We need a pneumatic pick-and-place unit for our small assembly machines. It takes a small flat part out of a nest from above by suction, lifts it, turns it over and offers it upwards to the next station's gripper. Today people turn these parts over by hand. We'd build about 200 units a year. The parts weigh up to 100 g and have a smooth face at least 25 x 10 mm. They lie 20 mm deep in a slot 12 mm wide and 40 mm long.

The lift is 80 mm and the turn is 180 degrees, at up to 0.8 m/s and 650 degrees a second. Nest and hand-over point are 159 mm apart sideways. We can set their heights to suit you. The unit stands upright on the machine bed on two M8 bolts, 44 mm apart. Keep it under 450 mm above the bed at the top of its travel, arm included, under 220 mm front to back, and under 4.5 kg.

The halls are dry. They have compressed air at 6 bar, which can creep up to 8, in 6 mm tube, and no vacuum line. Power is 24 V DC. Any valve on the unit has to take our EN 175301-803 form C plugs. The directional valves for the movements stay in our cabinet, and our emergency stop vents those lines. The controller must know when each movement has reached either end, through a single M8 plug. The fitter must be able to adjust all four end positions. If air or power fails, the part must not drop.

The designer's answer:

**Lifting and turning over with two movements**

The part has to travel 159 mm sideways and end up upside down. A cross slide with a wrist would do that, but it needs a 159 mm traverse and a third drive. A half turn about a horizontal axis does both at once if the suction point sits 79.5 mm to the side of the axis. So I need one 80 mm lift and one 180 degree swivel.

The swivel rides on the slide. The other way round, the arm drive would have to turn the whole slide. The moving group is then about 1.7 kg by estimate, 1.8 kg with the part. Reaching 0.8 m/s within 14 mm takes 0.8²/(2 x 0.014) = 23 m/s², so 41 N, plus 18 N of weight: 59 N. A 12 mm piston gives 68 N at 6 bar, which leaves too little for seals and throttled exhaust. I take 20 mm: 314 mm² x 0.6 MPa = 188 N out, and 158 N back past the 8 mm rod.

The absorbers pay for that surplus. Going up at 8 bar, one takes 251 N x 14 mm + 0.58 J of motion - 0.25 J of weight = 3.8 J. The M12 absorbers are rated 4 J. That leaves 0.2 J, with the mass still an estimate.

**A guide that takes an off-centre push**

From here to the check I describe the unit laid on its back, with the foot to the rear. The cylinder lies beside and below the table to keep the slide low, 22.7 mm left of the centre line. The out-stop absorber is 10 mm to the right of it. At the out stop, 188 N x 22.7 mm + 212 N x 10 mm gives 6.4 N m of yaw. A plain slideway 62 mm long would see 103 N at each end and drag about 40 N at a friction of 0.2. Balls avoid that. Two rows of eight 6.35 mm balls run between a stainless 420 table, induction hardened and ground, and two 100Cr6 rails. The end ball gets about 6,400 x 31 / 3,683 = 54 N.

A free ball cage creeps along its raceway over many short, hard strokes. In each acetal cage a brass pinion therefore rolls between a rack on the rail and one on the table, which holds the cage to half the table's travel. Six M3 set screws press the right rail in to set the preload, then glue wicks in round both rails.

The load occupies the front of the slide, so both absorbers are set from behind. One is threaded in the rear plate. The other rides in a 7075 holder under the table and meets a hardened block in the body.

**Half a turn with both stops on one face**

The holder, upright, arm and a 100 g part need about 0.25 N m against gravity. One 16 mm piston on a 6.8 mm pitch radius gives 0.82 N m, which would turn it. I still use two racks, one on each side of the pinion. Their tooth forces balance, so the drive puts torque and almost no side load on the shaft. One rack also arrives at the front at each end of the swing, so both swivel absorbers sit in the front cap. Torque is 2 x 121 N x 6.8 mm = 1.64 N m, and 180 degrees takes 21.4 mm of rack.

At 8 bar a swivel absorber takes 322 N x 5 mm + 0.14 J of motion + 0.18 J of gravity = 1.9 J, against a rating of 2 J. Its plunger works inside the pressure chamber, where 10 bar pushes a 4 mm plunger with 12.6 N. I specify a sealed version with 18 N of return force.

Each rear chamber must feed the front chamber of the other bore. Two long passages in the housing do that, with two channels that cross at the front joint. A 0.61 mm steel separator between two gaskets keeps them apart.

**Suction without a vacuum line**

An ejector with a 1.4 mm jet sits under the post, with its own double valve for suction and release pulse. It could ride on the arm, but its mass would swing too. One 6 mm hose loops to the adapter under the swivel. From there vacuum passes through the hollow pinion shaft, arm and upright, so no hose twists with the arm.

The nest slot calls for a blade: 10 mm wide and 29.2 mm high, standing 27.5 mm out of its disc. It carries two 8 mm cups, 13.9 mm apart. They span 21.9 mm of the 25 mm face. Each has a 0.6 mm restrictor, so one uncovered cup doesn't empty the other.

Two 5 mm cups would hold 2 x 1.4 = 2.8 N. With 100 g that allows 2.8/0.1 - 10 = 18 m/s², less than the 23 m/s² above. The 8 mm ones hold 2.8 x (8/5)² = 7.2 N, which allows 7.2/0.1 - 10 = 62 m/s². A ball check valve ahead of the ejector closes when the jet stops.

**How the pieces are made at 200 a year**

Nothing justifies a mould. The slide body and rotary housing keep one section over their length, with long bores and switch slots, so they are 6063 extrusions, finished by milling and reaming. They are hard anodised 0.03 mm thick. Bores and seats are cut that much over size, and threads are plugged in the bath. Post, foot, plates, caps, arm and upright are milled 6061. Flange and pinion shaft are turned 42CrMo4. The blade holder is stainless 303, because it rubs in the nest. Gaskets are cut from 1 mm nitrile sheet.

The post is 66 x 18 mm. Stopping the moving group on its way down puts 41 + 18 = 59 N about 73 mm off its middle plane, 4.3 N m. Even if only the 6 mm floor under its pockets carried that, with a section modulus of 396 mm³, it would see about 11 MPa, so stress doesn't size it. The slide's width and the foot's M8 screws do.

Absorbers, bearings, balls, seals, fittings, switches and valve are bought.

**Leads, assembly and service**

Magnetic switches sit in slots in both drive bodies, two for each movement. Their leads plug into a junction box behind the slide, which has the one M8 plug for the host. The swivel's two leads are tied to the adapter and the post, and roll in a loop between them.

Table, balls, cages and rails go into the slide body from behind as one pack. The rear plate closes it, and the front plate ties table to rod. In the swivel, the racks go in with their rear pistons only, then the pinion, then the front pistons, so no seal has to cross the pinion chamber. The slide is screwed to the post from below before the generator covers those screws. Replacing the slide therefore means taking the generator off first. Stops are set with the air off, then the throttles are opened gradually.

**Check against the brief**

- Lift 80 mm, turn 180 degrees, 159 mm between stations: met, with 80 mm between the slide's stops, 21.4 mm of rack and 2 x 79.5 mm.
- 100 g part: to be tested. By calculation the cups hold it, but only with a throttled start. Unthrottled, (188 - 17)/1.73 = 99 m/s², and the cups then hold only 7.2/(99 + 10) = 0.066 kg, or 66 g. So the throttles are set to reach 0.8 m/s in no less than 14 mm, which needs 0.1 x (23 + 10) = 3.3 N of the 7.2 N. Whether they can start the table that softly and still allow 0.8 m/s is to be tested. The swivel's throttles must keep to the same 23 m/s²: at 8 bar its 2.2 N m would lift the part with (2.2 - 0.25)/0.0022 x 0.0795 = 70 m/s², which takes 8 N. Halfway through the turn only friction at the cups carries the part's 1 N, so that is to be tested. The cups' seal is to be tested on a 10 mm face that lies against one wall of the slot: it then ends 10/2 - 1 = 4 mm from the blade's middle, just where the cup does. That leaves no margin, so narrower cups or a nest that centres the part must be worked out before release. Lengthwise the cups' middle is (9.3 - 4.6)/2 = 2.35 mm off the blade's, away from the post, and the slot has to be set off by as much. The cups then leave (25 - 21.9)/2 = 1.55 mm of the face at each end, but a 25 mm part can lie (40 - 25)/2 = 7.5 mm off the slot's middle. That uncovers one cup, and the other holds 3.6 N at best against the 3.3 N, so this is to be tested too.
- 0.8 m/s and 650 degrees/s: to be tested. The slide needs about 105 l/min of free air through M5 ports.
- Nest slot: met, with 1 mm each side of the blade, (40 - 29.2)/2 - 2.35 = 3 mm at its nearer end and 27.5 mm of reach for the 20 mm depth.
- Height: met without the locks asked for below, which have 62 mm left. 259 post + 18 foot + 2 gap + 12 plate + 80 stroke + 17 arm = 388 mm.
- Front to back: met without the locks, 46 mm behind the slide's mounting face + 146 mm in front of it = 192 mm of the 220 mm.
- Mass: met by estimate without the locks. My budget is 3.5 kg, and the sum of the pieces comes to 3.9 kg, which leaves the locks 0.6 kg. To be weighed.
- 8 bar: not shown. The absorbers take 3.8 of 4 J and 1.9 of 2 J on estimated masses, so the moving pieces have to be weighed and the sums redone; if they go over, the drives need a pressure regulator. At 8 bar the guide sees 251 N x 22.7 mm + 274 N x 10 mm = 8.4 N m of yaw, so it is to be tested. The ejector's valve is specified without a pressure rating, and its order has to ask for 8 bar.
- Bed bolts 2 x 22 = 44 mm apart, 6 mm tube, 24 V, form C plugs and single M8 plug: met.
- Four reported and adjustable ends: met, with a switch and a threaded absorber for each.
- Part held on failure: the check valve is there, but how long a real part stays on is to be tested, and so is whether it stays on when a lock stops the table in mid-stroke. Missed for a short part that leaves one cup uncovered: the vacuum leaks away there and the part drops. How short parts lie in the slot has to be settled before release.

Two weak spots remain. I estimate 2,100 to 2,400 MPa at the end ball's contact at the out stop, so guide life needs an endurance test. And there is no brake: when the emergency stop vents the lines, the table sinks under its own 17 N and the arm can drop to one side, so the guard has to keep hands out. A guard doesn't help whoever opens it after that stop, so before release piston rod and swivel each need a spring-applied lock that opens only while its drive has air, or by hand for setting the stops. Holding force, room and mass have to be worked out, as the slide absorbers have only 0.2 J to spare. So has the restart: a lock that opens with one chamber full and the other vented lets the table leap, and the throttles can't slow it. The model has neither lock, so safe access after an emergency stop is missed.

design.py (build123d, millimetres) builds the pieces and their assembly, and ends with product, the parts list, where each made piece names the folder of its shop programs. Its other words: bodies: what moves as one, the first standing still; joins: how the copies of a body hold; joints: a tree, each at 0 in the pose drawn; stops: copies that meet at the end of a range; couples: gears, screws, belts and cables; followers: pushed along until they touch; cables: drawn only; order: each copy with the way it comes from, and how far; show: about six seconds of the product at work; stands: false if it is held, hung or bolted down; mounted: what a wall, door or bench holds; planet: wheels on a carrier; yearly: how many are made in a year; spec: the ratings, loads, sizes and flows of such a product; drives: what moves each axis; tools: tool points with their payload. Part 1 of 4:

FILE: design.py
"""Pneumatic pick-and-place unit: an 80 mm mini slide, a 180 degree twin-rack swivel and a suction blade fed by its own ejector."""
import math
from collections import namedtuple

from build123d import *


# ---------------------------------------------------------------- standards
PITCH = {3: 0.5, 4: 0.7, 5: 0.8, 6: 1.0, 8: 1.25}
CLEAR = {3: 3.4, 4: 4.5, 5: 5.5, 8: 9.0}
HEAD = {3: (5.5, 2.5), 4: (7.0, 3.0), 5: (8.5, 4.0), 8: (13.0, 6.0)}  # ISO 4762: head diameter, key
COUNTERBORE = {3: 6.0, 4: 7.8, 5: 9.4, 8: 14.5}
G8, G4 = (9.73, 0.907), (13.16, 1.337)  # ISO 228 ports G1/8 and G1/4: diameter, pitch
SLEEVE = {7: (5.3, 3.0), 5: (3.2, 2.4)}  # centring sleeves by outside diameter: bore, length
FACE_RING, RING_SEAT = (5.0, 1.5), (8.2, 1.15)  # O-ring of the flat air joints, and its recess
GASKET_T, GASKET_SEAT, GASKET_PLAY = 1.0, 0.8, 0.25  # flat gaskets are squeezed by a fifth, and spread into the play round them
DRILL_POINT, JIG_POINT = 140, 118  # carbide drills on mill and lathe, steel drills in a jig
AIR_D = 3.3  # drilled air passages
HARD_COAT = 0.03  # slide body and rotary housing are hard anodised, cylinders too; their seats and bores are cut over size by this much, and their threads are plugged

# ---------------------------------------------------------------- slide; x from the table's centre line, z from the slide's underside
STROKE, OUT = 80.0, 26.0
LEFT, RIGHT, BODY_H, BODY_L = -39.5, 26.5, 39.5, 154.0
WALL_X, WALL_CHAMFER, LEDGE_Z, CHANNEL_X, CHANNEL_Z, CHANNEL_R = 19.4, 0.5, 27.3, -7.0, 12.0, 6.0
SHOULDER = [(-RIGHT, 31.0), (-33.1, 28.9), (LEFT, 21.5)]  # the arc over the cylinder
SIDE_GROOVE_Z, SIDE_GROOVE_R, SIDE_GROOVE_DEPTH = 35.5, 0.8, 0.5
SIDE_GROOVES = [(s * (RIGHT + SIDE_GROOVE_R - SIDE_GROOVE_DEPTH), SIDE_GROOVE_Z) for s in (-1, 1)]
SWITCH_SLOTS, SWITCH_SLOT_D, SWITCH_NECK = [(-30.0, 26.6, 119), (-34.2, 23.0, 140)], 4.2, 3.0  # x, z, direction
BORE, BORE_AT, DUCT_AT, DUCT_D = 20.0, (-22.7, 13.4), (-8.9, 7.2), 3.0  # the duct feeds the rod side
COVER_D, COVER_L, BUSH_L, CLIP_Y, CLIP_W, CLIP_GROOVE = 22.0, 9.0, 4.0, 1.5, 1.1, 23.0  # groove for DIN 472 22 x 1
COVER_SEAT = CLIP_Y + CLIP_W + BUSH_L + COVER_L + 0.15
PORT_CUTTER, PORT_W, PORT_REACH = 16.0, 3.0, 15.0  # the pocket that joins duct and bore
BODY_SCREWS = [15.0, 72.0, 102.0]
RAIL_FACE, RAIL_T, RAIL_H, RAIL_L, RAIL_GLUE = 18.6, 4.8, 9.0, 116.0, 0.05
RAIL_SHIFT, PRELOAD_SCREWS = 0.2, [8.0 + 20.0 * k for k in range(6)]  # room behind the right rail, and the set screws that press it in
BALL_D, BALL_X, BALL_Z, BALLS, BALL_PITCH, INNER_BALL = 6.35, 17.0, 33.0, 8, 7.5, 8.5
BALL_Y = sorted(s * (INNER_BALL + BALL_PITCH * k) for s in (-1, 1) for k in range(BALLS // 2))  # from the cage's middle
PRELOAD = 0.001  # at each of a ball's four contacts: 9 N
VEE = (BALL_D / 2 - PRELOAD) * math.sqrt(2)  # from a ball's centre to the root of its 90 degree raceway
RELIEF_R, RELIEF_AT = 0.8, 0.6  # the round relief for the grinding wheel, and its centre from the root
CAGE_T, CAGE_H, CAGE_L, CAGE_LIP, CAGE_POCKET = 2.8, 9.4, 71.0, 6.2, (6.5, 2.0)  # the balls snap past the lips into their pockets
CAGE_Y = CAGE_L / 2 + (STROKE - OUT) / 2  # at full stroke the cage is flush with the body's front
CAGE_MODULE, CAGE_TEETH, CAGE_BACKLASH, CAGE_PINION_T, CAGE_AXLE = 0.4, 19, 0.04, 1.4, (1.5, 8.0)  # the pinion that keeps a cage in step
CAGE_RACK, CAGE_RACK_L, CAGE_RACK_GAPS, CAGE_RACK_SEAT = 1.8, 50.0, 39, 2.0  # its square racks lie in the roots of the raceways
CAGE_PITCH_R, CAGE_TOOTH = CAGE_MODULE * CAGE_TEETH / 2, math.pi * CAGE_MODULE
TABLE_L, TABLE_W, TABLE_STEM, TABLE_Z, TABLE_TOP, TABLE_LIP, LIP_CHAMFER = 153.0, 38.0, 30.8, 28.0, 40.0, 1.5, 1.0
RACE_START, WHEEL_RUN_OUT = 18.0, 14.0  # the raceways are open at the rear; at the front they run out ahead of the first ball
GRID = 10.0
TABLE_ROW = [9.0 + GRID * k for k in range(9)]
TABLE_POCKET_X, TABLE_POCKET = 7.2, (5.6, 108.0, 8.0)  # lightening pockets underneath: width, length, depth
TABLE_POCKET_Y, TABLE_POCKET_R = 70.0, 0.75
PLATE_T, PLATE_GAP, PLATE_LEFT, PLATE_HALF, PLATE_Z = 12.0, 2.0, -38.5, 26.2, (2.5, 39.2)
PLATE_ARC = [(-PLATE_HALF, 30.0), (-33.5, 28.1), (PLATE_LEFT, 23.0)]
PLATE_CROSS_Z, PLATE_SCREWS = 20.0, [(-9.0, 33.5), (9.0, 33.5)]
REAR_T, REAR_STEP = 25.0, [(-RIGHT, 26.5), (-33.7, 20.3), (LEFT, 20.3)]
REAR_SCREWS, REAR_SINK = [(22.0, 4.6), (-35.0, 4.6), (-11.6, 21.3)], 4.3
REAR_PORTS = [(-24.2, 16.2), (-10.3, 7.9)]  # piston side, rod side
SIDE_PORTS = [(18.0, 16.2), (7.0, 10.3)]  # the same two on the left face: y, z
WINDOW = [(WALL_X, 28.1), (-5.6, 28.1), (-5.6, 18.5), (-8.0, 16.0), (-8.0, CHANNEL_Z), (WALL_X, CHANNEL_Z)]
WINDOW_WEB, WINDOW_R = 7.9, 2.1  # corners at the cutter's radius
BACK_STOP, OUT_STOP, STOP_D = (-1.0, 31.5), (10.0, 20.0), 12.0  # absorbers, M12 x 1
STOP_L, STOP_STROKE, STOP_NOSE = 75.0, 14.0, 10.0  # STOP_NOSE: the moving absorber's nose ahead of the table's end
CLAMP_AT, CLAMP_W, CLAMP_T, CLAMP_SINK, CLAMP_SPOT = (-12.2, 31.5), 11.0, 5.2, 9.0, (8.0, 0.4)
WEDGE, WEDGE_DEPTHS, WEDGE_PLAY = 30.0, (5.5, 11.0), 0.4  # the clamp recess ends in a taper: its angle, where it starts and ends, play at the sides
HOLDER_R, HOLDER_X, HOLDER_TAIL, HOLDER_BACK, HOLDER_MID = 7.4, -5.0, (14.4, 22.8), 16.0, 8.0
LUG_L, LUG_X, LUG_T, LUG_SCREWS = 26.0, 2.4, 6.0, [(-1.3, -13.0), (-1.3, -21.5)]
TONGUE_AT, TONGUE, TONGUE_SLOT = (7.0, -5.5), (12.0, 4.0, 1.5), (12.4, 4.1, 1.7)  # hands the absorber's blow to the table
LOCK_AT, LOCK_LEAF, LOCK_SLIT, LOCK_TO, LOCK_SPOT = (-1.0, 19.0), 3.5, 0.8, 14.5, (8.2, 0.4)
BLOCK, BLOCK_R, BLOCK_SINK, BLOCK_SCREWS = (14.0, 22.0, 15.5), 3.4, 1.5, [-5.0, 5.0]  # counter-stop
BLOCK_Y = TABLE_L - PLATE_GAP - STOP_NOSE - STROKE - BLOCK[1] / 2
BUTTON_D, BUTTON_H, BUTTON_PIN = 9.0, 2.0, (4.0, 5.0)
ROD_D, ROD_L, ROD_M, ROD_THREAD = 7.96, 131.0, 6, 22.0  # the piston screws onto an M6 stud
ROD_FLATS, ROD_WASHER = (7.0, 4.0, 0.75), (5.3, 10.0, 1.0)  # spanner flats: across, long, run-out; ISO 7089 washer
PISTON_L, MAGNET_T, MAGNET_BORE = 13.0, 3.0, 8.0
ROD_SEAL = (8.0, 14.0, 4.0)

# ---------------------------------------------------------------- post and foot
POST_L, POST_T, FOOT_T, FOOT_H = 259.0, 18.0, 18.0, 74.0
POST_X = (LEFT + RIGHT) / 2
FOOT_BOLT, FOOT_SCREW, FOOT_DOWEL = 22.0, 21.0, 8.0  # from the middle
TIE_Y = 203.0
POST_POCKETS, POST_POCKET_DEPTH = [(-21.0, 101.0, 26.0, 94.0), (14.5, 78.0, 14.0, 140.0)], 12.0  # under the slide, to save weight: x, y, width, length
BOX_AT, BOX, BOX_SCREW = (POST_X, 195.0), (64.0, 18.0, 12.0), (28.0, -5.0)  # junction box

# ---------------------------------------------------------------- adapter and rotary drive; z from the drive's underside
ADAPTER_W, ADAPTER_T, ADAPTER_SINK = 52.0, 12.0, 5.5
ADAPTER_TIE_Y = 109.0  # a tie mount grips the swivel's leads where they leave the table
SWIVEL_Y, SWING, SWUNG = 80.5, 180.0, 45.0
HOUSING_L, HOUSING_H, CAP_T = 84.0, 33.0, 10.5
ADAPTER_L = SWIVEL_Y + HOUSING_L / 2 + CAP_T
HOUSING_SIDE = [(25.6, 0.0), (28.0, 3.5), (28.4, 8.6), (28.4, 24.4), (26.3, HOUSING_H)]
NOTCH_X, NOTCH_CROWN = 24.5, 25.2
T_SLOT_Z, T_SLOT_X, T_SLOT_W, T_SLOT_LIP, T_SLOT_NECK = 4.6, 24.0, 6.4, 27.2, 5.1
RACK_X, RACK_Z, RACK_BORE = 12.0, HOUSING_H / 2, 16.0
LINK_Z, LINK_W, LINK_DEPTH, LINK_BEND, LINK_RISE = 4.5, 2.4, 1.2, 7.0, 11.5  # passages and channels between the bores
CAP_SETBACK, CAP_LAND = 0.4, 1.4  # a cap gasket is a narrow land that stands back from each opening
SEPARATOR_T = 0.61  # 24 gauge sheet
SEPARATOR_SEAT = GASKET_SEAT + SEPARATOR_T
CAP_SCREWS = [(x, RACK_Z + z) for x in (-21.0, 21.0) for z in (-11.5, 11.5)]
CAP_SINK, MOUNT_Y, MOUNT_SINK = 4.3, 32.5, 6.0
TOP_SEATS, TOP_PINS = (13.3, 37.0), (11.2, 30.3)
MAIN_BEARING, TAIL_BEARING, TAIL_Z = (30.0, 42.0, 7.0), (8.0, 16.0, 5.0), 1.5
BEARING_Z, RING_SKIRT, RING_D, RING_H, RING_BORE = 26.5, 46.0, 50.0, 2.0, 39.0
FLANGE_Z, FLANGE_D, FLANGE_PCD = 36.0, 33.0, 21.0
MODULE, TEETH, BACKLASH, GEAR_Z = 0.8, 17, 0.06, (11.0, 22.0)
PITCH_R, TOOTH = MODULE * TEETH / 2, math.pi * MODULE
SHAFT_TAIL, SHAFT_BORE, SPIGOT_D, KEY = -4.5, 3.6, 10.0, (3.0, 8.0, 1.8)  # key: width, length, depth in the shaft
RACK_D, RACK_L, RACK_GAPS = 15.5, 34.0, 13  # a rack rides on its pistons' guide rings, clear of the bore
RACK_PISTON_L, STUD_M, STUD_L, BUFFER_D, BUFFER_SINK, BUFFER_PROUD = 10.0, 5, 7.0, 9.0, 1.8, 0.5
RACK_HALF = RACK_L / 2 + MAGNET_T + RACK_PISTON_L
RACK_TRAVEL = math.radians(SWING) * PITCH_R
RACK_OFF = math.radians(SWING / 2 - SWUNG) * PITCH_R
DAMPER_D, DAMPER_L, DAMPER_STROKE, DAMPER_PLAIN = 10.0, 52.0, 5.0, 14.0  # absorbers, M10 x 1
DAMPER_Y = -(RACK_TRAVEL / 2 + RACK_HALF + BUFFER_PROUD)
GLAND_GROOVE, GLAND_Z, GLAND_W = 10.5, 1.2, 2.0  # rotary seal in the adapter

# ---------------------------------------------------------------- arm; x out along it, y toward the tool, z from the flange
ARM_H, HUB_D, NECK_W, ARM_L, HUB_SINK = 19.0, 32.0, 14.0, 95.0, 5.5
CRANK_X, BAR_Y, CRANK_CHAMFER, CRANK_R, ARM_FILLET = (26.0, 38.0), (-21.0, -8.0), 3.0, 5.0, 3.5
AIR_Z, AIR_X = 14.0, 31.5
BRIDGE_X, BRIDGE, STRIP, STRIP_SEAT = 58.0, (3.2, 4.0), (6.4, 0.91), (6.6, 1.0)  # no drill reaches along the whole bar: a covered channel underneath bridges the rest
UPRIGHT_W, TOOL_Z = 31.0, 21.5
UPRIGHT_T, UPRIGHT_AT = BAR_Y[1] - BAR_Y[0], (ARM_L - UPRIGHT_W / 2, sum(BAR_Y) / 2)
UPRIGHT_SCREWS, UPRIGHT_DOWELS = [(8.5, 4.0), (-8.5, -4.0)], [(11.0, -4.0), (-11.0, 4.0)]  # dowels
DISC_T, TOOL_L, TOOL_SCREW = 11.0, 38.5, 11.0
BLADE_W, BLADE_H, BLADE_R = 10.0, 29.2, 3.05
BLADE_GROOVES, GROOVE_Y, GROOVE_DEPTH = [(-9.8, 2.0), (0.0, 4.0), (9.8, 2.0)], 21.0, 0.4  # height, width
BLADE_AIR_Y, PORT_Z, INSERT_Z, DIMPLE_Z = 22.0, 9.3, -4.6, 0.8
BLADE_PINS = [(x, z) for x in (-3.0, 3.0) for z in (-7.2, -12.2)]

# ---------------------------------------------------------------- vacuum generator; y from its front, z from its middle
GEN_Y, GEN_X, GEN_L, GEN_T, GEN_R = 2.0, (-51.5, 31.5), 66.0, 22.0, 2.5
GEN_STEP, GEN_SCREWS = (-31.0, 26.0), [(-24.0, 41.0), (1.0, 41.0)]
FILTER_X, FILTER_Y, FILTER_H = (-45.0, 6.0), 10.0, 20.0
FILTER_MID, FILTER_SCREW, FILTER_ROOM = sum(FILTER_X) / 2, (21.0, 3.0), (31.0, 12.0, 6.5)
FILTER_CUP, FILTER_CUP_X, FILTER_WALL, FILTER_SEAT = (23.0, 9.0, 6.5), -2.0, 1.5, 1.5  # the cup plugs into the body, and has at least 1.5 mm of air all round
FILTER_CAP = (8.6, 14.0, 1.8)
VACUUM_X, BLANK_Y, SUPPLY_Y = 19.0, 16.0, 37.0
DIRTY_AT, CLEAN_X, NOZZLE_Y = (-6.5, -3.0), -16.0, 51.0
CHECK_D, CHECK_L, CHECK_BALL = 8.0, 10.0, 5.0  # non-return valve between filter and ejector
RECEIVER_D, RECEIVER_SEAT, RECEIVER_TAIL, JET_D, JET_SEAT, JET_L, JET_NOSE, THROAT = 9.0, 12.0, 6.0, 8.0, 27.0, 8.0, 5.5, 1.4
SILENCER_W, SILENCER_WALL, SILENCER_LEGS, SILENCER_VENT, SILENCER_SEAM = 31.0, 4.0, (7.0, 8.0), (20.0, 7.0), (28.0, 0.3)
SILENCER_L = GEN_L - GEN_STEP[1]
SILENCER_SCREWS = [(4.2, 6.2), (36.0, -6.2)]
SIDE_COVER, SIDE_COVER_Y, SIDE_COVER_SCREWS = (5.0, 23.0, 16.0), 14.0, [(1.0, 3.5), (6.5, -3.5)]
VALVE_X, VALVE_T, VALVE_SCREWS = (-31.0, 29.5), 17.0, [(-27.3, 7.5), (25.8, -7.5)]
TRIM_AT, CORNER_HOLES = (9.2, 6.5), [(x, z) for x in (-48.3, 28.4) for z in (-7.7, 7.7)]
VALVE_PORTS = {"supply": (20.0, 0.0), "jet": (1.0, 0.0), "pulse": (TRIM_AT[0], 5.7)}
NEEDLE_BORE, NEEDLE_PITCH, NEEDLE_SEAT, PULSE_Y, PULSE_Z = 4.5, 0.5, (2.0, 18.5), 22.0, 4.3  # the release pulse passes this seat on its way to the vacuum port

# ---------------------------------------------------------------- fittings
TUBE, THROTTLE_AXIS, THROTTLE_REACH, FITTING_L, ELBOW_REACH = 6.0, 8.5, 21.5, 11.5, 22.0
SUPPLY_ELBOW, VACUUM_ELBOW = (G8, 13.0, 4.0, 14.5), (G4, 17.0, 6.0, 18.5)  # thread, hexagon, its height, height of the tube's axis

# ---------------------------------------------------------------- where the groups stand
LIFT = FOOT_H / 2 + POST_T / 2
BODY_Y = PLATE_T + PLATE_GAP + OUT
ARM_TURN = 180 + SWUNG
BASE = Pos(0, BODY_Y, LIFT)
REAR = BASE * Pos(0, BODY_L, 0)
FRONT = Pos(0, 0, LIFT)
TABLE = FRONT * Pos(0, PLATE_T, 0)
TAIL = TABLE * Pos(0, TABLE_L, 0)
DRIVE = FRONT * Pos(0, SWIVEL_Y, TABLE_TOP + ADAPTER_T)
ARM = DRIVE * Pos(0, 0, FLANGE_Z) * Rot(0, 0, ARM_TURN)
UPRIGHT = ARM * Pos(*UPRIGHT_AT, ARM_H)
TOOL = UPRIGHT * Pos(0, UPRIGHT_T / 2, TOOL_Z)
GEN = BASE * Pos(0, GEN_Y, -POST_T - GEN_T / 2)
SIDES = {"+X": (0, 90, 0), "-X": (0, -90, 0), "+Y": (-90, 0, 0), "-Y": (90, 0, 0), "+Z": (0, 0, 0), "-Z": (180, 0, 0)}
LOW, HIGH, CORNER = (Align.CENTER, Align.CENTER, Align.MIN), (Align.CENTER, Align.CENTER, Align.MAX), (Align.MIN,) * 3


def at(x, y, z, side="+Z", turn=0):
    """A place whose z axis looks out of that side."""
    return Location((x, y, z), SIDES[side]) * Rot(0, 0, turn)


def on_y(y, points):
    return [(x, y, z) for x, z in points]


def on_x(x, points):
    return [(x, y, z) for y, z in points]


def on_z(z, points):
    return [(x, y, z) for x, y in points]


# ---------------------------------------------------------------- hole features
Holes = namedtuple("Holes", "name side points cuts angle", defaults=[DRILL_POINT])
Cut = namedtuple("Cut", "kind d depth pitch", defaults=[0])


def drilled(d, depth):
    return [Cut("drill", d, depth)]


def tapped(d, depth, pitch=None, on_to=None):
    pitch = pitch or PITCH[d]
    return [Cut("drill", round(d - pitch, 1), on_to or depth + 3 * pitch), Cut("tap", d, depth, pitch)]


def tapped_through(d, wall, pitch=None):
    return tapped(d, wall + 2 * (pitch or PITCH[d]), pitch, on_to=wall + 0.5)


def sunk(d, depth):
    return [Cut("flat", d, depth)]


def for_screw(d, wall, sink=0):
    return drilled(CLEAR[d], wall + 0.5) + (sunk(COUNTERBORE[d], sink) if sink else [])


def seat(d, depth):
    return [Cut("seat", d, depth)]


def bored(d, depth):
    return [Cut("bore", d, depth)]


def sleeve_seat(d=7, coat=0.0):
    return seat(d + coat, SLEEVE[d][1] / 2 + 0.1)


def reamed(d, depth):
    return [Cut("drill", round(d - 0.14, 1), depth + 1), Cut("ream", d, depth)]


def lead_in(d, width=0.4):
    return [Cut("chamfer", d + 2 * width, width)]


def cut_holes(table):
    """Sinks a table of holes into the piece that is being built."""
    for holes in table:
        with Locations(*[at(*point, holes.side) for point in holes.points]):
            for cut in holes.cuts:
                r = cut.d / 2
                if cut.kind == "chamfer":
                    Cone(r - cut.depth - 0.3, r, cut.depth + 0.3, align=HIGH, mode=Mode.SUBTRACT)
                    continue
                Cylinder(r, cut.depth, align=HIGH, mode=Mode.SUBTRACT)
                if cut.kind == "drill":
                    with Locations((0, 0, -cut.depth)):
                        Cone(0, r, r / math.tan(math.radians(holes.angle / 2)), align=HIGH, mode=Mode.SUBTRACT)


def half_section(points, plane=Plane.XZ):
    """The section of a turned piece, from (diameter, height) corners."""
    with BuildSketch(plane) as section:
        with BuildLine():
            Polyline(*[(d / 2, z) for d, z in points], close=True)
        make_face()
    return section.sketch


def near(sketch, *points):
    """The corners of a sketch that lie next to these points."""
    return [min(sketch.vertices(), key=lambda v: math.hypot(v.X - x, v.Y - y)) for x, y in points]


def rounded_box(plane, centre, w, h, r):
    with BuildSketch(plane) as box:
        with Locations(centre):
            RectangleRounded(w, h, r)
    return box.sketch


def slot_between(plane, a, b, w):
    with BuildSketch(plane) as slot:
        SlotCenterPoint(((a[0] + b[0]) / 2, (a[1] + b[1]) / 2), b, w)
    return slot.sketch


def across(y):
    """The x-z plane at that y."""
    return Plane.XZ.offset(-y)


BACK = (0, 1, 0)
SLOPE = math.tan(math.radians(20))


def rack_gaps(line, module, backlash, places):
    """The gaps of a rack along z whose teeth look to +x; line is its pitch line."""
    half, root, tip = math.pi * module / 4 + backlash / 2, line - 1.25 * module, line + module
    with BuildSketch(Plane.XZ) as gaps:
        with Locations(*[(0, z) for z in places]):
            Polygon((root, 1.25 * module * SLOPE - half), (tip, -half - module * SLOPE), (tip, half + module * SLOPE), (root, half - 1.25 * module * SLOPE), align=None)
    return gaps.sketch


def tooth_gaps(module, teeth, backlash, z):
    """The involute gaps of a pinion; a tooth stands on +x."""
    pitch_r = module * teeth / 2
    base, root, tip = pitch_r * math.cos(math.radians(20)), pitch_r - 1.25 * module, pitch_r + 1.3 * module

    def flank(r, s):
        roll = math.acos(min(base / r, 1))
        half = (math.pi * module / 4 + backlash / 2) / pitch_r + math.tan(roll) - roll - SLOPE + math.radians(20)
        return (r * math.cos(half), s * r * math.sin(half))

    radii = [base + (tip - base) * k / 4 for k in range(5)]
    with BuildSketch() as gap:
        with BuildLine():
            for s in (-1, 1):
                Spline(*[flank(r, s) for r in radii])
            Polyline(flank(base, -1), flank(root, -1), flank(root, 1), flank(base, 1))
            Line(flank(tip, -1), flank(tip, 1))
        make_face()
    with BuildSketch(Plane.XY.offset(z)) as gaps:
        with PolarLocations(0, teeth, start_angle=180 / teeth):
            add(gap.sketch)
    return gaps.sketch


# ================================================================ post and foot
BOX_SCREWS = [(BOX_AT[0] + s * BOX_SCREW[0], BOX_AT[1] + BOX_SCREW[1]) for s in (-1, 1)]
BODY_SLEEVES, POST_SINK = [BODY_SCREWS[0], BODY_SCREWS[-1]], 6.0
POST_HOLES = [
    Holes("slide screws", "-Z", [(0, y, -POST_T) for y in BODY_SCREWS], for_screw(5, POST_T, POST_SINK)),
    Holes("generator screws", "-Z", [(x, GEN_Y + y, -POST_T) for x, y in GEN_SCREWS], tapped_through(5, POST_T)),
    Holes("slide sleeves", "+Z", [(0, y, 0) for y in BODY_SLEEVES], sleeve_seat()),
    Holes("junction box screws", "+Z", on_z(0, BOX_SCREWS), tapped(3, 8.5)),
    Holes("foot screws", "+Y", [(POST_X + s * FOOT_SCREW, POST_L, -POST_T / 2) for s in (-1, 1)], tapped(8, 18), JIG_POINT),
    Holes("foot dowels", "+Y", [(POST_X + s * FOOT_DOWEL, POST_L, -POST_T / 2) for s in (-1, 1)], reamed(4.98, 9), JIG_POINT),
    Holes("left tie mount", "-X", [(LEFT, TIE_Y, -POST_T / 2)], tapped(4, 8), JIG_POINT),
    Holes("right tie mount", "+X", [(RIGHT, TIE_Y, -POST_T / 2)], tapped(4, 8), JIG_POINT),
]


def post_pockets():
    return [rounded_box(Plane.XY, (x, y), w, length, 6.5) for x, y, w, length in POST_POCKETS]


def make_post():
    with BuildPart() as post:
        with Locations((LEFT, 0, -POST_T)):
            Box(RIGHT - LEFT, POST_L, POST_T, align=CORNER)
        for pocket in post_pockets():
            extrude(pocket, amount=-POST_POCKET_DEPTH, mode=Mode.SUBTRACT)
        cut_holes(POST_HOLES)
    return post.part


FOOT_SINK, DOWEL_SEAT = 8.6, (5.03, 8.0)
FOOT_HOLES = [
    Holes("hold-down bolts", "-Y", [(0, 0, s * FOOT_BOLT) for s in (-1, 1)], for_screw(8, FOOT_T, FOOT_SINK)),  # ISO 4762 M8 of the host machine
    Holes("dowel", "-Y", [(-FOOT_DOWEL, 0, 0)], reamed(*DOWEL_SEAT)),
    Holes("post screws", "+Y", [(s * FOOT_SCREW, FOOT_T, 0) for s in (-1, 1)], for_screw(8, FOOT_T, FOOT_SINK)),
]


def dowel_slot():
    """The second dowel only stops the foot from turning."""
    return slot_between(Plane.XZ, (FOOT_DOWEL - 0.4, 0), (FOOT_DOWEL + 0.4, 0), DOWEL_SEAT[0])


def make_foot():
    with BuildPart() as foot:
        Box(RIGHT - LEFT, FOOT_T, FOOT_H, align=(Align.CENTER, Align.MIN, Align.CENTER))
        extrude(dowel_slot(), amount=DOWEL_SEAT[1], dir=BACK, mode=Mode.SUBTRACT)
        cut_holes(FOOT_HOLES)
    return foot.part


# ================================================================ slide
def body_section(bore=BORE + HARD_COAT):
    with BuildSketch(Plane.XZ) as section:
        with BuildLine():
            Polyline(SHOULDER[2], (LEFT, 0), (RIGHT, 0), (RIGHT, BODY_H), (WALL_X, BODY_H), (WALL_X, CHANNEL_Z), (CHANNEL_X, CHANNEL_Z),
                     (CHANNEL_X, LEDGE_Z), (-WALL_X, LEDGE_Z), (-WALL_X, BODY_H), (-RIGHT, BODY_H), SHOULDER[0])
            ThreePointArc(*SHOULDER)
        make_face()
        fillet(near(section, (WALL_X, CHANNEL_Z)), CHANNEL_R)
        fillet(near(section, (CHANNEL_X, CHANNEL_Z), (CHANNEL_X, LEDGE_Z)), 1)
        chamfer(near(section, *[(s * x, BODY_H) for s in (-1, 1) for x in (WALL_X, RIGHT)]), WALL_CHAMFER)
        for x, z, turn in SWITCH_SLOTS:  # C slots for 4 mm round switches
            with Locations(Location((x, z), turn)):
                Circle(SWITCH_SLOT_D / 2, mode=Mode.SUBTRACT)
                Rectangle(7, SWITCH_NECK, align=(Align.MIN, Align.CENTER), mode=Mode.SUBTRACT)
        with Locations(*SIDE_GROOVES):
            Circle(SIDE_GROOVE_R, mode=Mode.SUBTRACT)
        with Locations(BORE_AT):
            Circle(bore / 2, mode=Mode.SUBTRACT)
        with Locations(DUCT_AT):
            Circle(DUCT_D / 2, mode=Mode.SUBTRACT)
    return section.sketch


RECESS_X = (-RAIL_FACE - RAIL_T, RAIL_FACE + RAIL_T + RAIL_SHIFT)
RECESS_Z = BALL_Z - RAIL_H / 2 - RAIL_GLUE
PORT_WAY = (Vector(DUCT_AT) - Vector(BORE_AT)).normalized()
PORT_CENTRE = Vector(BORE_AT) + PORT_WAY * (PORT_REACH - PORT_CUTTER / 2)
PORT_Y = COVER_SEAT + 0.8
BLOCK_Z = CHANNEL_Z - BLOCK_SINK
BODY_HOLES = [
    Holes("rod cover seat", "-Y", on_y(0, [BORE_AT]), bored(COVER_D + HARD_COAT, COVER_SEAT) + lead_in(COVER_D, 0.3)),
    Holes("duct plug", "-Y", on_y(0, [DUCT_AT]), tapped(4, 5.5)),
    Holes("bore lead-in", "+Y", on_y(BODY_L, [BORE_AT]), lead_in(BORE, 0.3)),
    Holes("rear plate screws", "+Y", on_y(BODY_L, REAR_SCREWS), tapped(4, 11)),
    Holes("post screws", "-Z", [(0, y, 0) for y in BODY_SCREWS], tapped_through(5, CHANNEL_Z)),
    Holes("post sleeves", "-Z", [(0, y, 0) for y in BODY_SLEEVES], sleeve_seat(coat=HARD_COAT)),
    Holes("counter-stop screws", "-Z", [(OUT_STOP[0], BLOCK_Y + y, 0) for y in BLOCK_SCREWS], tapped_through(4, CHANNEL_Z)),
    Holes("preload screws", "+X", [(RIGHT, y, BALL_Z) for y in PRELOAD_SCREWS], tapped_through(3, RIGHT - RECESS_X[1]), JIG_POINT),
]


def block_pocket():
    return rounded_box(Plane.XY.offset(BLOCK_Z), (OUT_STOP[0], BLOCK_Y), BLOCK[0] + 0.1, BLOCK[1] + 0.1, BLOCK_R - 0.1)


def make_slide_body():
    with BuildPart() as body:
        extrude(body_section(), amount=BODY_L, dir=BACK)
        with Locations((RECESS_X[0], 0, RECESS_Z)):  # rail recesses
            Box(RECESS_X[1] - RECESS_X[0], BODY_L, RAIL_H + 2 * RAIL_GLUE, align=CORNER, mode=Mode.SUBTRACT)
        extrude(block_pocket(), amount=BODY_H, mode=Mode.SUBTRACT)
        cut_holes(BODY_HOLES)
        with Locations(at(BORE_AT[0], CLIP_Y, BORE_AT[1], "+Y")):
            Cylinder(CLIP_GROOVE / 2, CLIP_W, align=LOW, mode=Mode.SUBTRACT)
        with Locations(at(PORT_CENTRE.X, PORT_Y, PORT_CENTRE.Y, "+Y")):
            Cylinder(PORT_CUTTER / 2, PORT_W, align=LOW, mode=Mode.SUBTRACT)
    return body.part


RAIL_VEE = BALL_X + VEE - RAIL_FACE
CAGE_RACK_BACK = CAGE_PITCH_R - CAGE_MODULE + CAGE_RACK  # from a ball's centre
CAGE_RACK_OFF = round((STROKE / 2 - OUT) / 2 / CAGE_TOOTH) * CAGE_TOOTH  # whole teeth from the pinion to the middle of its run
RAIL_RACK_Y, TABLE_RACK_Y = CAGE_Y - CAGE_RACK_OFF, CAGE_Y + BODY_Y - PLATE_T + CAGE_RACK_OFF - CAGE_TOOTH / 2


def rack_seat_ends(y):
    return [y + s * (CAGE_RACK_L / 2 - 0.3) for s in (-1, 1)]


def rack_seat(x, y, z):
    """The floor of a cage rack's seat."""
    return slot_between(Plane.YZ.offset(x), *[(end, z) for end in rack_seat_ends(y)], CAGE_RACK_SEAT)


def make_guide_rail():
    with BuildPart() as rail:
        with BuildSketch(Plane.XZ):
            Polygon((0, -RAIL_H / 2), (RAIL_T, -RAIL_H / 2), (RAIL_T, RAIL_H / 2), (0, RAIL_H / 2), (0, RAIL_VEE), (RAIL_VEE, 0), (0, -RAIL_VEE), align=None)
            with Locations((RAIL_VEE - RELIEF_AT, 0)):
                Circle(RELIEF_R, mode=Mode.SUBTRACT)
        extrude(amount=RAIL_L, dir=BACK)
        extrude(rack_seat(BALL_X + CAGE_RACK_BACK - RAIL_FACE, RAIL_RACK_Y, 0), amount=-RAIL_T, mode=Mode.SUBTRACT)
    return rail.part


CAGE_HOLES = [
    Holes("ball pockets", "+X", [(CAGE_T / 2, y, 0) for y in BALL_Y], drilled(CAGE_LIP, CAGE_T + 0.5)),
    Holes("pinion axle", "+Z", [(0, 0, CAGE_H / 2)], drilled(CAGE_AXLE[0] - 0.05, CAGE_H + 0.5), JIG_POINT),
]
CAGE_WINDOW = [s * (CAGE_PITCH_R + 0.2) for s in (-1, 1)]


def cage_outline():
    return rounded_box(Plane.YZ.offset(-CAGE_T / 2), (0, 0), CAGE_L, CAGE_H, 1.5)


def make_ball_cage():
    with BuildPart() as cage:
        extrude(cage_outline(), amount=CAGE_T)
        extrude(slot_between(Plane.YZ, *[(y, 0) for y in CAGE_WINDOW], CAGE_PINION_T + 0.2), amount=CAGE_T, both=True, mode=Mode.SUBTRACT)
        cut_holes(CAGE_HOLES)
        with Locations(*[at(0, y, 0, "+X") for y in BALL_Y]):
            Cylinder(CAGE_POCKET[0] / 2, CAGE_POCKET[1], mode=Mode.SUBTRACT)
    return cage.part


CAGE_PINION_D, CAGE_PINION_BORE = 2 * (CAGE_PITCH_R + CAGE_MODULE), CAGE_AXLE[0] + 0.05


def make_cage_pinion():
    """Rolls between a rack on the rail and one on the table, so that its cage travels just half the stroke."""
    with BuildPart() as pinion:
        Cylinder(CAGE_PINION_D / 2, CAGE_PINION_T)
        Hole(CAGE_PINION_BORE / 2)
        extrude(tooth_gaps(CAGE_MODULE, CAGE_TEETH, CAGE_BACKLASH, 0), amount=CAGE_PINION_T, both=True, mode=Mode.SUBTRACT)
    return pinion.part


CAGE_GAP_Z = [CAGE_TOOTH * (k - CAGE_RACK_GAPS // 2) for k in range(CAGE_RACK_GAPS)]


def make_cage_rack():
    with BuildPart() as rack:
        with Locations((CAGE_MODULE - CAGE_RACK / 2, 0, 0)):
            Box(CAGE_RACK, CAGE_RACK, CAGE_RACK_L)
        extrude(rack_gaps(0, CAGE_MODULE, CAGE_BACKLASH, CAGE_GAP_Z), amount=CAGE_RACK, both=True, mode=Mode.SUBTRACT)
    return rack.part


TABLE_VEE = TABLE_STEM / 2 - BALL_X + VEE
TABLE_HOLES = [
    Holes("load screws", "+Z", [(0, y, TABLE_TOP) for y in TABLE_ROW], tapped_through(5, TABLE_TOP - TABLE_Z) + sleeve_seat()),
    Holes("holder screws", "-Z", [(x, TABLE_L + y, TABLE_Z) for x, y in LUG_SCREWS], tapped(4, 7.2)),
    Holes("front plate screws", "-Y", on_y(0, PLATE_SCREWS), tapped(5, 10.5) + sleeve_seat()),
    Holes("strike button", "+Y", on_y(TABLE_L, [BACK_STOP]), reamed(BUTTON_PIN[0], BUTTON_PIN[1] + 0.5), JIG_POINT),
]


def table_pockets():
    w, length, _ = TABLE_POCKET
    return [slot_between(Plane.XY.offset(TABLE_Z), (s * TABLE_POCKET_X, TABLE_POCKET_Y - (length - w) / 2), (s * TABLE_POCKET_X, TABLE_POCKET_Y + (length - w) / 2), w) for s in (-1, 1)]


def tongue_outline(size, end=0.0):
    """The holder's tongue or its slot, under a table that ends at that y."""
    with BuildSketch(Plane.XY.offset(TABLE_Z)) as outline:
        with Locations((TONGUE_AT[0], end + TONGUE_AT[1])):
            SlotOverall(size[0], size[1])
    return outline.sketch


def make_table():
    stem, lip = TABLE_STEM / 2, TABLE_TOP - TABLE_LIP
    with BuildPart() as table:
        with BuildSketch(Plane.XZ):
            Polygon((0, TABLE_Z), (stem, TABLE_Z), (stem, lip), (TABLE_W / 2 - LIP_CHAMFER, lip), (TABLE_W / 2, lip + LIP_CHAMFER), (TABLE_W / 2, TABLE_TOP), (0, TABLE_TOP), align=None)
            mirror(about=Plane.YZ)
        extrude(amount=TABLE_L, dir=BACK)
        for s, side in ((1, "+X"), (-1, "-X")):  # raceways
            with BuildSketch(across(RACE_START)):
                with Locations((s * stem, BALL_Z)):
                    RegularPolygon(TABLE_VEE, 4)
                with Locations((s * (stem - TABLE_VEE + RELIEF_AT), BALL_Z)):
                    Circle(RELIEF_R)
            extrude(amount=TABLE_L - RACE_START, dir=BACK, mode=Mode.SUBTRACT)
            with Locations(at(s * stem, RACE_START, BALL_Z, side)):
                Cone(0, TABLE_VEE - 0.01, TABLE_VEE - 0.01, align=HIGH, mode=Mode.SUBTRACT)
                with Locations((0, 0, RELIEF_AT - TABLE_VEE)):
                    Sphere(RELIEF_R - 0.01, mode=Mode.SUBTRACT)
            extrude(rack_seat(s * (BALL_X - CAGE_RACK_BACK), TABLE_RACK_Y, BALL_Z), amount=s * TABLE_VEE, mode=Mode.SUBTRACT)
        for pocket in table_pockets():
            extrude(pocket, amount=TABLE_POCKET[2], mode=Mode.SUBTRACT)
            fillet(table.edges(Select.LAST).group_by(Axis.Z)[-1], TABLE_POCKET_R)
        extrude(tongue_outline(TONGUE_SLOT, TABLE_L), amount=TONGUE_SLOT[2], mode=Mode.SUBTRACT)
        cut_holes(TABLE_HOLES)
    return table.part


def front_plate_outline():
    with BuildSketch(Plane.XZ) as outline:
        with BuildLine():
            Polyline(PLATE_ARC[2], (PLATE_LEFT, PLATE_Z[0]), (PLATE_HALF, PLATE_Z[0]), (PLATE_HALF, PLATE_Z[1]), (-PLATE_HALF, PLATE_Z[1]), PLATE_ARC[0])
            ThreePointArc(*PLATE_ARC)
        make_face()
        fillet(near(outline, PLATE_ARC[0]), 1.7)  # the cutter's radius
    return outline.sketch


PLATE_SINK = 5.2
PLATE_HOLES = [
    Holes("load screws", "-Y", [(GRID * i, 0, PLATE_CROSS_Z + GRID * k) for i, k in ((0, 1), (-1, 0), (0, 0), (1, 0), (0, -1))], tapped_through(5, PLATE_T) + sleeve_seat()),
    Holes("lower bores", "-Y", [(s * GRID, 0, PLATE_CROSS_Z - GRID) for s in (-1, 1)], for_screw(4, PLATE_T, 8)),
    Holes("table and rod screws", "-Y", on_y(0, [*PLATE_SCREWS, BORE_AT]), for_screw(5, PLATE_T, PLATE_SINK)),
    Holes("table sleeves", "+Y", on_y(PLATE_T, PLATE_SCREWS), sleeve_seat()),
    Holes("rod washer", "+Y", on_y(PLATE_T, [BORE_AT]), seat(ROD_WASHER[1] + 0.2, ROD_WASHER[2])),
]


def make_front_plate():
    with BuildPart() as plate:
        extrude(front_plate_outline(), amount=PLATE_T, dir=BACK)
        cut_holes(PLATE_HOLES)
    return plate.part


def rear_plate_outline():
    with BuildSketch(Plane.XZ) as outline:
        Polygon((LEFT, 0), (RIGHT, 0), (RIGHT, BODY_H), (-RIGHT, BODY_H), *REAR_STEP, align=None)
        fillet(near(outline, *REAR_STEP[:2]), 5)
        chamfer(near(outline, (-RIGHT, BODY_H), (RIGHT, BODY_H)), WALL_CHAMFER)
    return outline.sketch


def rear_window():
    with BuildSketch(Plane.XZ) as window:
        Polygon(*WINDOW, align=None)
        with Locations(BACK_STOP):
            Circle(WINDOW_WEB, mode=Mode.SUBTRACT)
        fillet(near(window, WINDOW[5]), CHANNEL_R)
        fillet(near(window, WINDOW[0], WINDOW[3], WINDOW[4], (BACK_STOP[0] + WINDOW_WEB, WINDOW[0][1]), (WINDOW[1][0], BACK_STOP[1] - WINDOW_WEB)), WINDOW_R)
    return window.sketch


def clamp_recess():
    with BuildSketch(across(REAR_T)) as recess:
        add(slot_between(Plane.XY, CLAMP_AT, BACK_STOP, CLAMP_W + 0.2))
        with Locations(BACK_STOP):
            Circle(STOP_D / 2 + 0.5)
    return recess.sketch


def wedge_section(y, depth, play=0.0):
    """The clamp recess's taper at that depth. With play it still bears at the end that lies opposite the absorber."""
    w = CLAMP_W + 0.1 - 2 * (depth - WEDGE_DEPTHS[0]) * math.tan(math.radians(WEDGE)) - 2 * play
    return slot_between(across(y), (CLAMP_AT[0] - play, CLAMP_AT[1]), BACK_STOP, w)


GASKET_DUCT = (-9.3, 7.4)


def slide_gasket_outline(grow=0.0, plane=Plane.XY):
    with BuildSketch(plane) as outline:
        with Locations(BORE_AT):
            Circle(BORE / 2 + 1.6 + grow)
        with Locations(GASKET_DUCT):
            Circle(3.7 + grow)
    return outline.sketch


REAR_HOLES = [
    Holes("body screws", "+Y", on_y(REAR_T, REAR_SCREWS), for_screw(4, REAR_T, REAR_SINK)),
    Holes("rear ports", "+Y", on_y(REAR_T, REAR_PORTS), tapped(5, 5, on_to=20) + drilled(DUCT_D, REAR_T + 0.5)),
    Holes("absorber", "+Y", on_y(REAR_T, [BACK_STOP]), tapped_through(STOP_D, REAR_T, 1)),
    Holes("clamp screw", "+Y", on_y(REAR_T, [CLAMP_AT]), tapped(4, WEDGE_DEPTHS[1] + 10.5)),
    *[Holes("side port", "-X", [(LEFT, y, z)], tapped(5, 5.5) + drilled(AIR_D, x - LEFT)) for (y, z), (x, _) in zip(SIDE_PORTS, REAR_PORTS)],
]


def make_rear_plate():
    with BuildPart() as plate:
        extrude(rear_plate_outline(), amount=REAR_T, dir=BACK)
        extrude(rear_window(), amount=REAR_T, dir=BACK, mode=Mode.SUBTRACT)
        extrude(clamp_recess(), amount=-WEDGE_DEPTHS[0], dir=BACK, mode=Mode.SUBTRACT)
        extrude(wedge_section(REAR_T - WEDGE_DEPTHS[0], WEDGE_DEPTHS[0]), amount=WEDGE_DEPTHS[1] - WEDGE_DEPTHS[0], taper=WEDGE, mode=Mode.SUBTRACT)
        extrude(slide_gasket_outline(GASKET_PLAY, Plane.XZ), amount=GASKET_SEAT, dir=BACK, mode=Mode.SUBTRACT)
        with Locations(*[at(x, 0, z, "+Y", 90) for x, z in SIDE_GROOVES]):
            Cylinder(SIDE_GROOVE_R, REAR_T, align=LOW, mode=Mode.SUBTRACT)
        cut_holes(REAR_HOLES)
    return plate.part


def slide_gasket_flat():
    with BuildSketch() as flat:
        add(slide_gasket_outline())
        with Locations(BORE_AT):
            Circle(BORE / 2 - 2, mode=Mode.SUBTRACT)
        with Locations(GASKET_DUCT):
            Circle(1.8, mode=Mode.SUBTRACT)
        with Locations(REAR_SCREWS[2]):
            Circle(2.15, mode=Mode.SUBTRACT)
    return flat.sketch


def make_slide_gasket():
    with BuildPart() as gasket:
        extrude(slide_gasket_flat(), amount=GASKET_T)
    return gasket.part


CLAMP_END = BACK_STOP[0] - 3.5


def clamp_outline():
    with BuildSketch(Plane.XZ) as outline:
        with Locations(CLAMP_AT):
            Circle(CLAMP_W / 2)
            Rectangle(CLAMP_END - CLAMP_AT[0], CLAMP_W, align=(Align.MIN, Align.CENTER))
    return outline.sketch


CLAMP_HOLES = [
    Holes("cradle", "-Y", on_y(0, [BACK_STOP]), seat(STOP_D + 0.02, CLAMP_T + 0.5)),
    Holes("clamp screw", "-Y", on_y(0, [CLAMP_AT]), for_screw(4, CLAMP_T)),
    Holes("screw head", "+Y", on_y(CLAMP_T, [CLAMP_AT]), sunk(*CLAMP_SPOT)),
]


def make_clamp_piece():
    """A wedge, 2 mm clear of the recess's floor: the screw draws it down the taper, which drives its cradle against the absorber."""
    with BuildPart() as clamp:
        extrude(clamp_outline(), amount=CLAMP_T, dir=BACK)
        extrude(wedge_section(CLAMP_T, CLAMP_SINK - CLAMP_T, WEDGE_PLAY), amount=CLAMP_T, taper=WEDGE, mode=Mode.INTERSECT)
        cut_holes(CLAMP_HOLES)
    return clamp.part


HOLDER_FLOOR, HOLDER_RIGHT = OUT_STOP[1] - HOLDER_R, OUT_STOP[0] + HOLDER_R


def holder_front_outline(top=TABLE_Z):
    with BuildSketch(Plane.XZ) as outline:
        Polygon((HOLDER_X, HOLDER_FLOOR), (HOLDER_RIGHT, HOLDER_FLOOR), (HOLDER_RIGHT, top), (HOLDER_X, top), align=None)
        fillet(near(outline, (HOLDER_RIGHT, HOLDER_FLOOR)), HOLDER_R)
        chamfer(near(outline, (HOLDER_X, HOLDER_FLOOR)), 2.5)
    return outline.sketch


def holder_rear_outline():
    low, high = HOLDER_TAIL
    with BuildSketch(Plane.XZ) as outline:
        Polygon((HOLDER_X, low), (OUT_STOP[0], low), (OUT_STOP[0], high), (HOLDER_X, high), align=None)
        fillet(near(outline, (HOLDER_X, low)), 4)
        fillet(near(outline, (HOLDER_X, high)), 2)
        with Locations(OUT_STOP):
            Circle(HOLDER_R)
        fillet(near(outline, *[(OUT_STOP[0] - math.sqrt(HOLDER_R**2 - (z - OUT_STOP[1])**2), z) for z in HOLDER_TAIL]), 2.5)
    return outline.sketch


HOLDER_HOLES = [
    Holes("absorber", "+Y", on_y(HOLDER_BACK, [OUT_STOP]), tapped_through(STOP_D, HOLDER_BACK + HOLDER_MID, 1)),
    Holes("lock screw", "+Y", on_y(HOLDER_BACK, [LOCK_AT]), tapped(4, 14) + sunk(CLEAR[4], LOCK_LEAF + LOCK_SLIT / 2) + sunk(*LOCK_SPOT)),
    Holes("table screws", "+Z", on_z(TABLE_Z, LUG_SCREWS), for_screw(4, LUG_T)),
]


def make_absorber_holder():
    """The lock screw bends the rear leaf across the slit and so binds the absorber's thread."""
    with BuildPart() as holder:
        extrude(holder_front_outline(), amount=-LUG_L, dir=BACK)
        extrude(holder_rear_outline(), amount=HOLDER_BACK, dir=BACK)
        extrude(tongue_outline(TONGUE), amount=TONGUE[2])
        with Locations((LUG_X, -LUG_L, HOLDER_FLOOR)):
            Box(2 * HOLDER_R + 1, LUG_L - HOLDER_MID, TABLE_Z, align=CORNER, mode=Mode.SUBTRACT)
        with Locations((HOLDER_X, -LUG_L, HOLDER_FLOOR)):
            Box(2 * HOLDER_R, LUG_L - HOLDER_MID, TABLE_Z - LUG_T - HOLDER_FLOOR, align=CORNER, mode=Mode.SUBTRACT)
        with Locations((HOLDER_X, HOLDER_BACK - LOCK_LEAF - LOCK_SLIT, HOLDER_FLOOR - 1)):
            Box(LOCK_TO - HOLDER_X, LOCK_SLIT, TABLE_Z, align=CORNER, mode=Mode.SUBTRACT)
        cut_holes(HOLDER_HOLES)
    return holder.part


BLOCK_CBORE = 6.5
BLOCK_HOLES = [Holes("screws", "+Z", [(0, y, BLOCK[2]) for y in BLOCK_SCREWS], for_screw(4, BLOCK[2], BLOCK_CBORE))]


def block_outline():
    return rounded_box(Plane.XY, (0, 0), BLOCK[0], BLOCK[1], BLOCK_R)


def make_counter_stop():
    with BuildPart() as block:
        extrude(block_outline(), amount=BLOCK[2])
        cut_holes(BLOCK_HOLES)
    return block.part


BUTTON_FIT = BUTTON_PIN[0] - 0.04  # bonded; the blow goes through its head
BUTTON_OUTSIDE = [(BUTTON_FIT - 0.8, -BUTTON_PIN[1]), (BUTTON_FIT, 0.6 - BUTTON_PIN[1]), (BUTTON_FIT, 0), (BUTTON_D, 0), (BUTTON_D, BUTTON_H)]


def make_strike_button():
    with BuildPart() as button:
        revolve(half_section([(0, -BUTTON_PIN[1]), *BUTTON_OUTSIDE, (0, BUTTON_H)]), Axis.Z)
    return button.part


ROD_END = ROD_L + ROD_THREAD
ROD_RELIEF = (4.6, 2.0)

ROD_NOSE = [(7.3, 0), (ROD_D, 1.4)]
ROD_STUD = [(ROD_RELIEF[0], ROD_END), (ROD_M, ROD_END - 0.7), (ROD_M, ROD_L)]
ROD_HOLES = [Holes("front plate screw", "-Z", [(0, 0, 0)], tapped(5, 10.5))]


def make_piston_rod():
    with BuildPart() as rod:
        revolve(half_section([(0, 0), *ROD_NOSE, (ROD_D, ROD_L), *ROD_STUD[::-1], (0, ROD_END)]), Axis.Z)
        grooves([(ROD_RELIEF[0], ROD_L, ROD_RELIEF[1])], ROD_M)
        with BuildSketch(Plane.XZ):  # the flats stay outside the bush
            with Locations(*[(s * (ROD_FLATS[0] + ROD_D) / 2, 0) for s in (-1, 1)]):
                RectangleRounded(ROD_D, 2 * ROD_FLATS[1], ROD_FLATS[2])
        extrude(amount=ROD_D, both=True, mode=Mode.SUBTRACT)
        cut_holes(ROD_HOLES)
    return rod.part


PISTON_D, PISTON_GROOVES = BORE - 0.3, [(15.6, 1.8, 3.3), (17.0, 7.5, 4.1)]  # seal and guide ring: root, start, width
MAGNET_SPIGOT, PISTON_TOP = MAGNET_BORE - 0.1, PISTON_L + MAGNET_T
PISTON_OUTSIDE = [(MAGNET_SPIGOT, PISTON_TOP), (MAGNET_SPIGOT, PISTON_L), (PISTON_D - 0.8, PISTON_L), (PISTON_D, PISTON_L - 0.4), (PISTON_D, 0)]


def grooves(table, d):
    for root, start, width in table:
        revolve(half_section([(root, start), (d + 1, start), (d + 1, start + width), (root, start + width)]), Axis.Z, mode=Mode.SUBTRACT)


def make_slide_piston():
    with BuildPart() as piston:
        revolve(half_section([(ROD_M, PISTON_TOP), *PISTON_OUTSIDE, (ROD_M, 0)]), Axis.Z)
        grooves(PISTON_GROOVES, PISTON_D)
    return piston.part


COVER_FIT, COVER_HOLE, SEAL_POCKET, COVER_GROOVES = COVER_D - 0.06, 8.6, ROD_SEAL[2] + 0.2, [(19.5, 4.8, 2.0)]
COVER_NOSE = [(COVER_FIT - 1, COVER_L), (COVER_FIT, COVER_L - 0.5)]
COVER_INSIDE = [(ROD_SEAL[1] + 0.8, 0), (ROD_SEAL[1], 0.4), (ROD_SEAL[1], SEAL_POCKET)]
BUSH_BORE, BUSH_OUTSIDE = ROD_D + 0.12, [(COVER_FIT - 0.8, BUSH_L), (COVER_FIT, BUSH_L - 0.4), (COVER_FIT, 0)]


def make_rod_cover():
    with BuildPart() as cover:
        revolve(half_section([*COVER_INSIDE, (COVER_HOLE, SEAL_POCKET), (COVER_HOLE, COVER_L), *COVER_NOSE, (COVER_FIT, 0)]), Axis.Z)
        grooves(COVER_GROOVES, COVER_FIT)
    return cover.part


def make_rod_bush():
    with BuildPart() as bush:
        revolve(half_section([(BUSH_BORE, BUSH_L), *BUSH_OUTSIDE, (BUSH_BORE, 0)]), Axis.Z)
    return bush.part


# ================================================================ adapter and rotary drive
ADAPTER_SCREWS = [PLATE_T + TABLE_ROW[k] for k in (0, 4, 8)]
ADAPTER_TOP = TABLE_TOP + ADAPTER_T
ADAPTER_PORT = (-ADAPTER_W / 2, SWIVEL_Y, TABLE_TOP + ADAPTER_T / 2)
GLAND_D = TAIL_BEARING[0] + 0.3
ADAPTER_HOLES = [
    Holes("table screws", "+Z", [(0, y, ADAPTER_TOP) for y in ADAPTER_SCREWS], for_screw(5, ADAPTER_T, ADAPTER_SINK)),
    Holes("drive screws", "+Z", [(0, SWIVEL_Y + s * MOUNT_Y, ADAPTER_TOP) for s in (-1, 1)], tapped_through(5, ADAPTER_T) + sleeve_seat()),
    Holes("vacuum gland", "+Z", [(0, SWIVEL_Y, ADAPTER_TOP)], seat(GLAND_D, 8.5) + lead_in(GLAND_D, 0.3)),
    Holes("table sleeves", "-Z", [(0, y, TABLE_TOP) for y in ADAPTER_SCREWS[::2]], sleeve_seat()),
    Holes("vacuum port", "-X", [ADAPTER_PORT], tapped(5, 5.5, on_to=ADAPTER_W / 2 - 2), JIG_POINT),
    Holes("tie mount", "+X", [(ADAPTER_W / 2, ADAPTER_TIE_Y, ADAPTER_PORT[2])], tapped(4, 8), JIG_POINT),
]


def make_adapter_plate():
    with BuildPart() as adapter:
        with Locations((-ADAPTER_W / 2, 0, TABLE_TOP)):
            Box(ADAPTER_W, ADAPTER_L, ADAPTER_T, align=CORNER)
        cut_holes(ADAPTER_HOLES)
        with Locations((0, SWIVEL_Y, ADAPTER_TOP - GLAND_Z)):
            Cylinder(GLAND_GROOVE / 2, GLAND_W, align=HIGH, mode=Mode.SUBTRACT)
    return adapter.part


BORES = [(s * RACK_X, RACK_Z) for s in (-1, 1)]
LINKS = [(s * RACK_X, LINK_Z) for s in (-1, 1)]


def housing_section(bore=RACK_BORE + HARD_COAT, plane=across(-HOUSING_L / 2)):
    with BuildSketch(plane) as section:
        Polygon((0, 0), *HOUSING_SIDE, (0, HOUSING_H), align=None)
        with Locations(*[(T_SLOT_X, RACK_Z + s * T_SLOT_Z) for s in (-1, 1)]):  # T slots for 5 mm switches
            Rectangle(T_SLOT_LIP - T_SLOT_X, T_SLOT_W, align=(Align.MIN, Align.CENTER), mode=Mode.SUBTRACT)
            Rectangle(T_SLOT_W, T_SLOT_NECK, align=(Align.MIN, Align.CENTER), mode=Mode.SUBTRACT)
        mirror(about=Plane.YZ)
        with Locations(*BORES):
            Circle(bore / 2, mode=Mode.SUBTRACT)
        with Locations(*LINKS):
            Circle(DUCT_D / 2, mode=Mode.SUBTRACT)
    return section.sketch


CROSS_CHANNELS = [[LINKS[1], (LINK_BEND, LINK_Z), (LINK_BEND - LINK_RISE, LINK_Z + LINK_RISE)]]  # from one passage, round its own bore, to the other
PORT_CHANNELS = [[(x, z), (x, RACK_Z - 6)] for x, z in LINKS]
CAP_SEAT, SEPARATOR_PLAY = CAP_SETBACK + CAP_LAND + GASKET_PLAY, 0.1
MOUTH_D, MOUTH_DEPTH = RACK_BORE + 2 * CAP_SETBACK, SEPARATOR_SEAT + LINK_DEPTH + 0.2  # the seals pass the channel's end untouched, and then meet a 30 degree lead-in


def channel_outline(channels, grow, plane=Plane.XY):
    with BuildSketch(plane) as outline:
        for channel in channels:
            for a, b in zip(channel, channel[1:]):
                add(slot_between(Plane.XY, a, b, LINK_W + 2 * grow))
    return outline.sketch


def air_ways(channels, grow, plane=Plane.XY, sides=2):
    """The bores, passages and channels that open in a joint face, grown all round."""
    with BuildSketch(plane) as ways:
        with Locations(*BORES[:sides]):
            Circle(RACK_BORE / 2 + grow)
        with Locations(*LINKS[:sides]):
            Circle(DUCT_D / 2 + grow)
        add(channel_outline(channels[:sides], grow))
    return ways.sketch


def separator_outline(grow=0.0, plane=Plane.XY):
    with BuildSketch(plane) as outline:
        add(slot_between(Plane.XY, *BORES, RACK_BORE + 2 * (CAP_SEAT + grow)))
        add(slot_between(Plane.XY, *LINKS, DUCT_D + 2 * (CAP_SEAT + grow)))
    return outline.sketch


def corners(x, y):
    return [(i * x, k * y, HOUSING_H) for i in (-1, 1) for k in (-1, 1)]
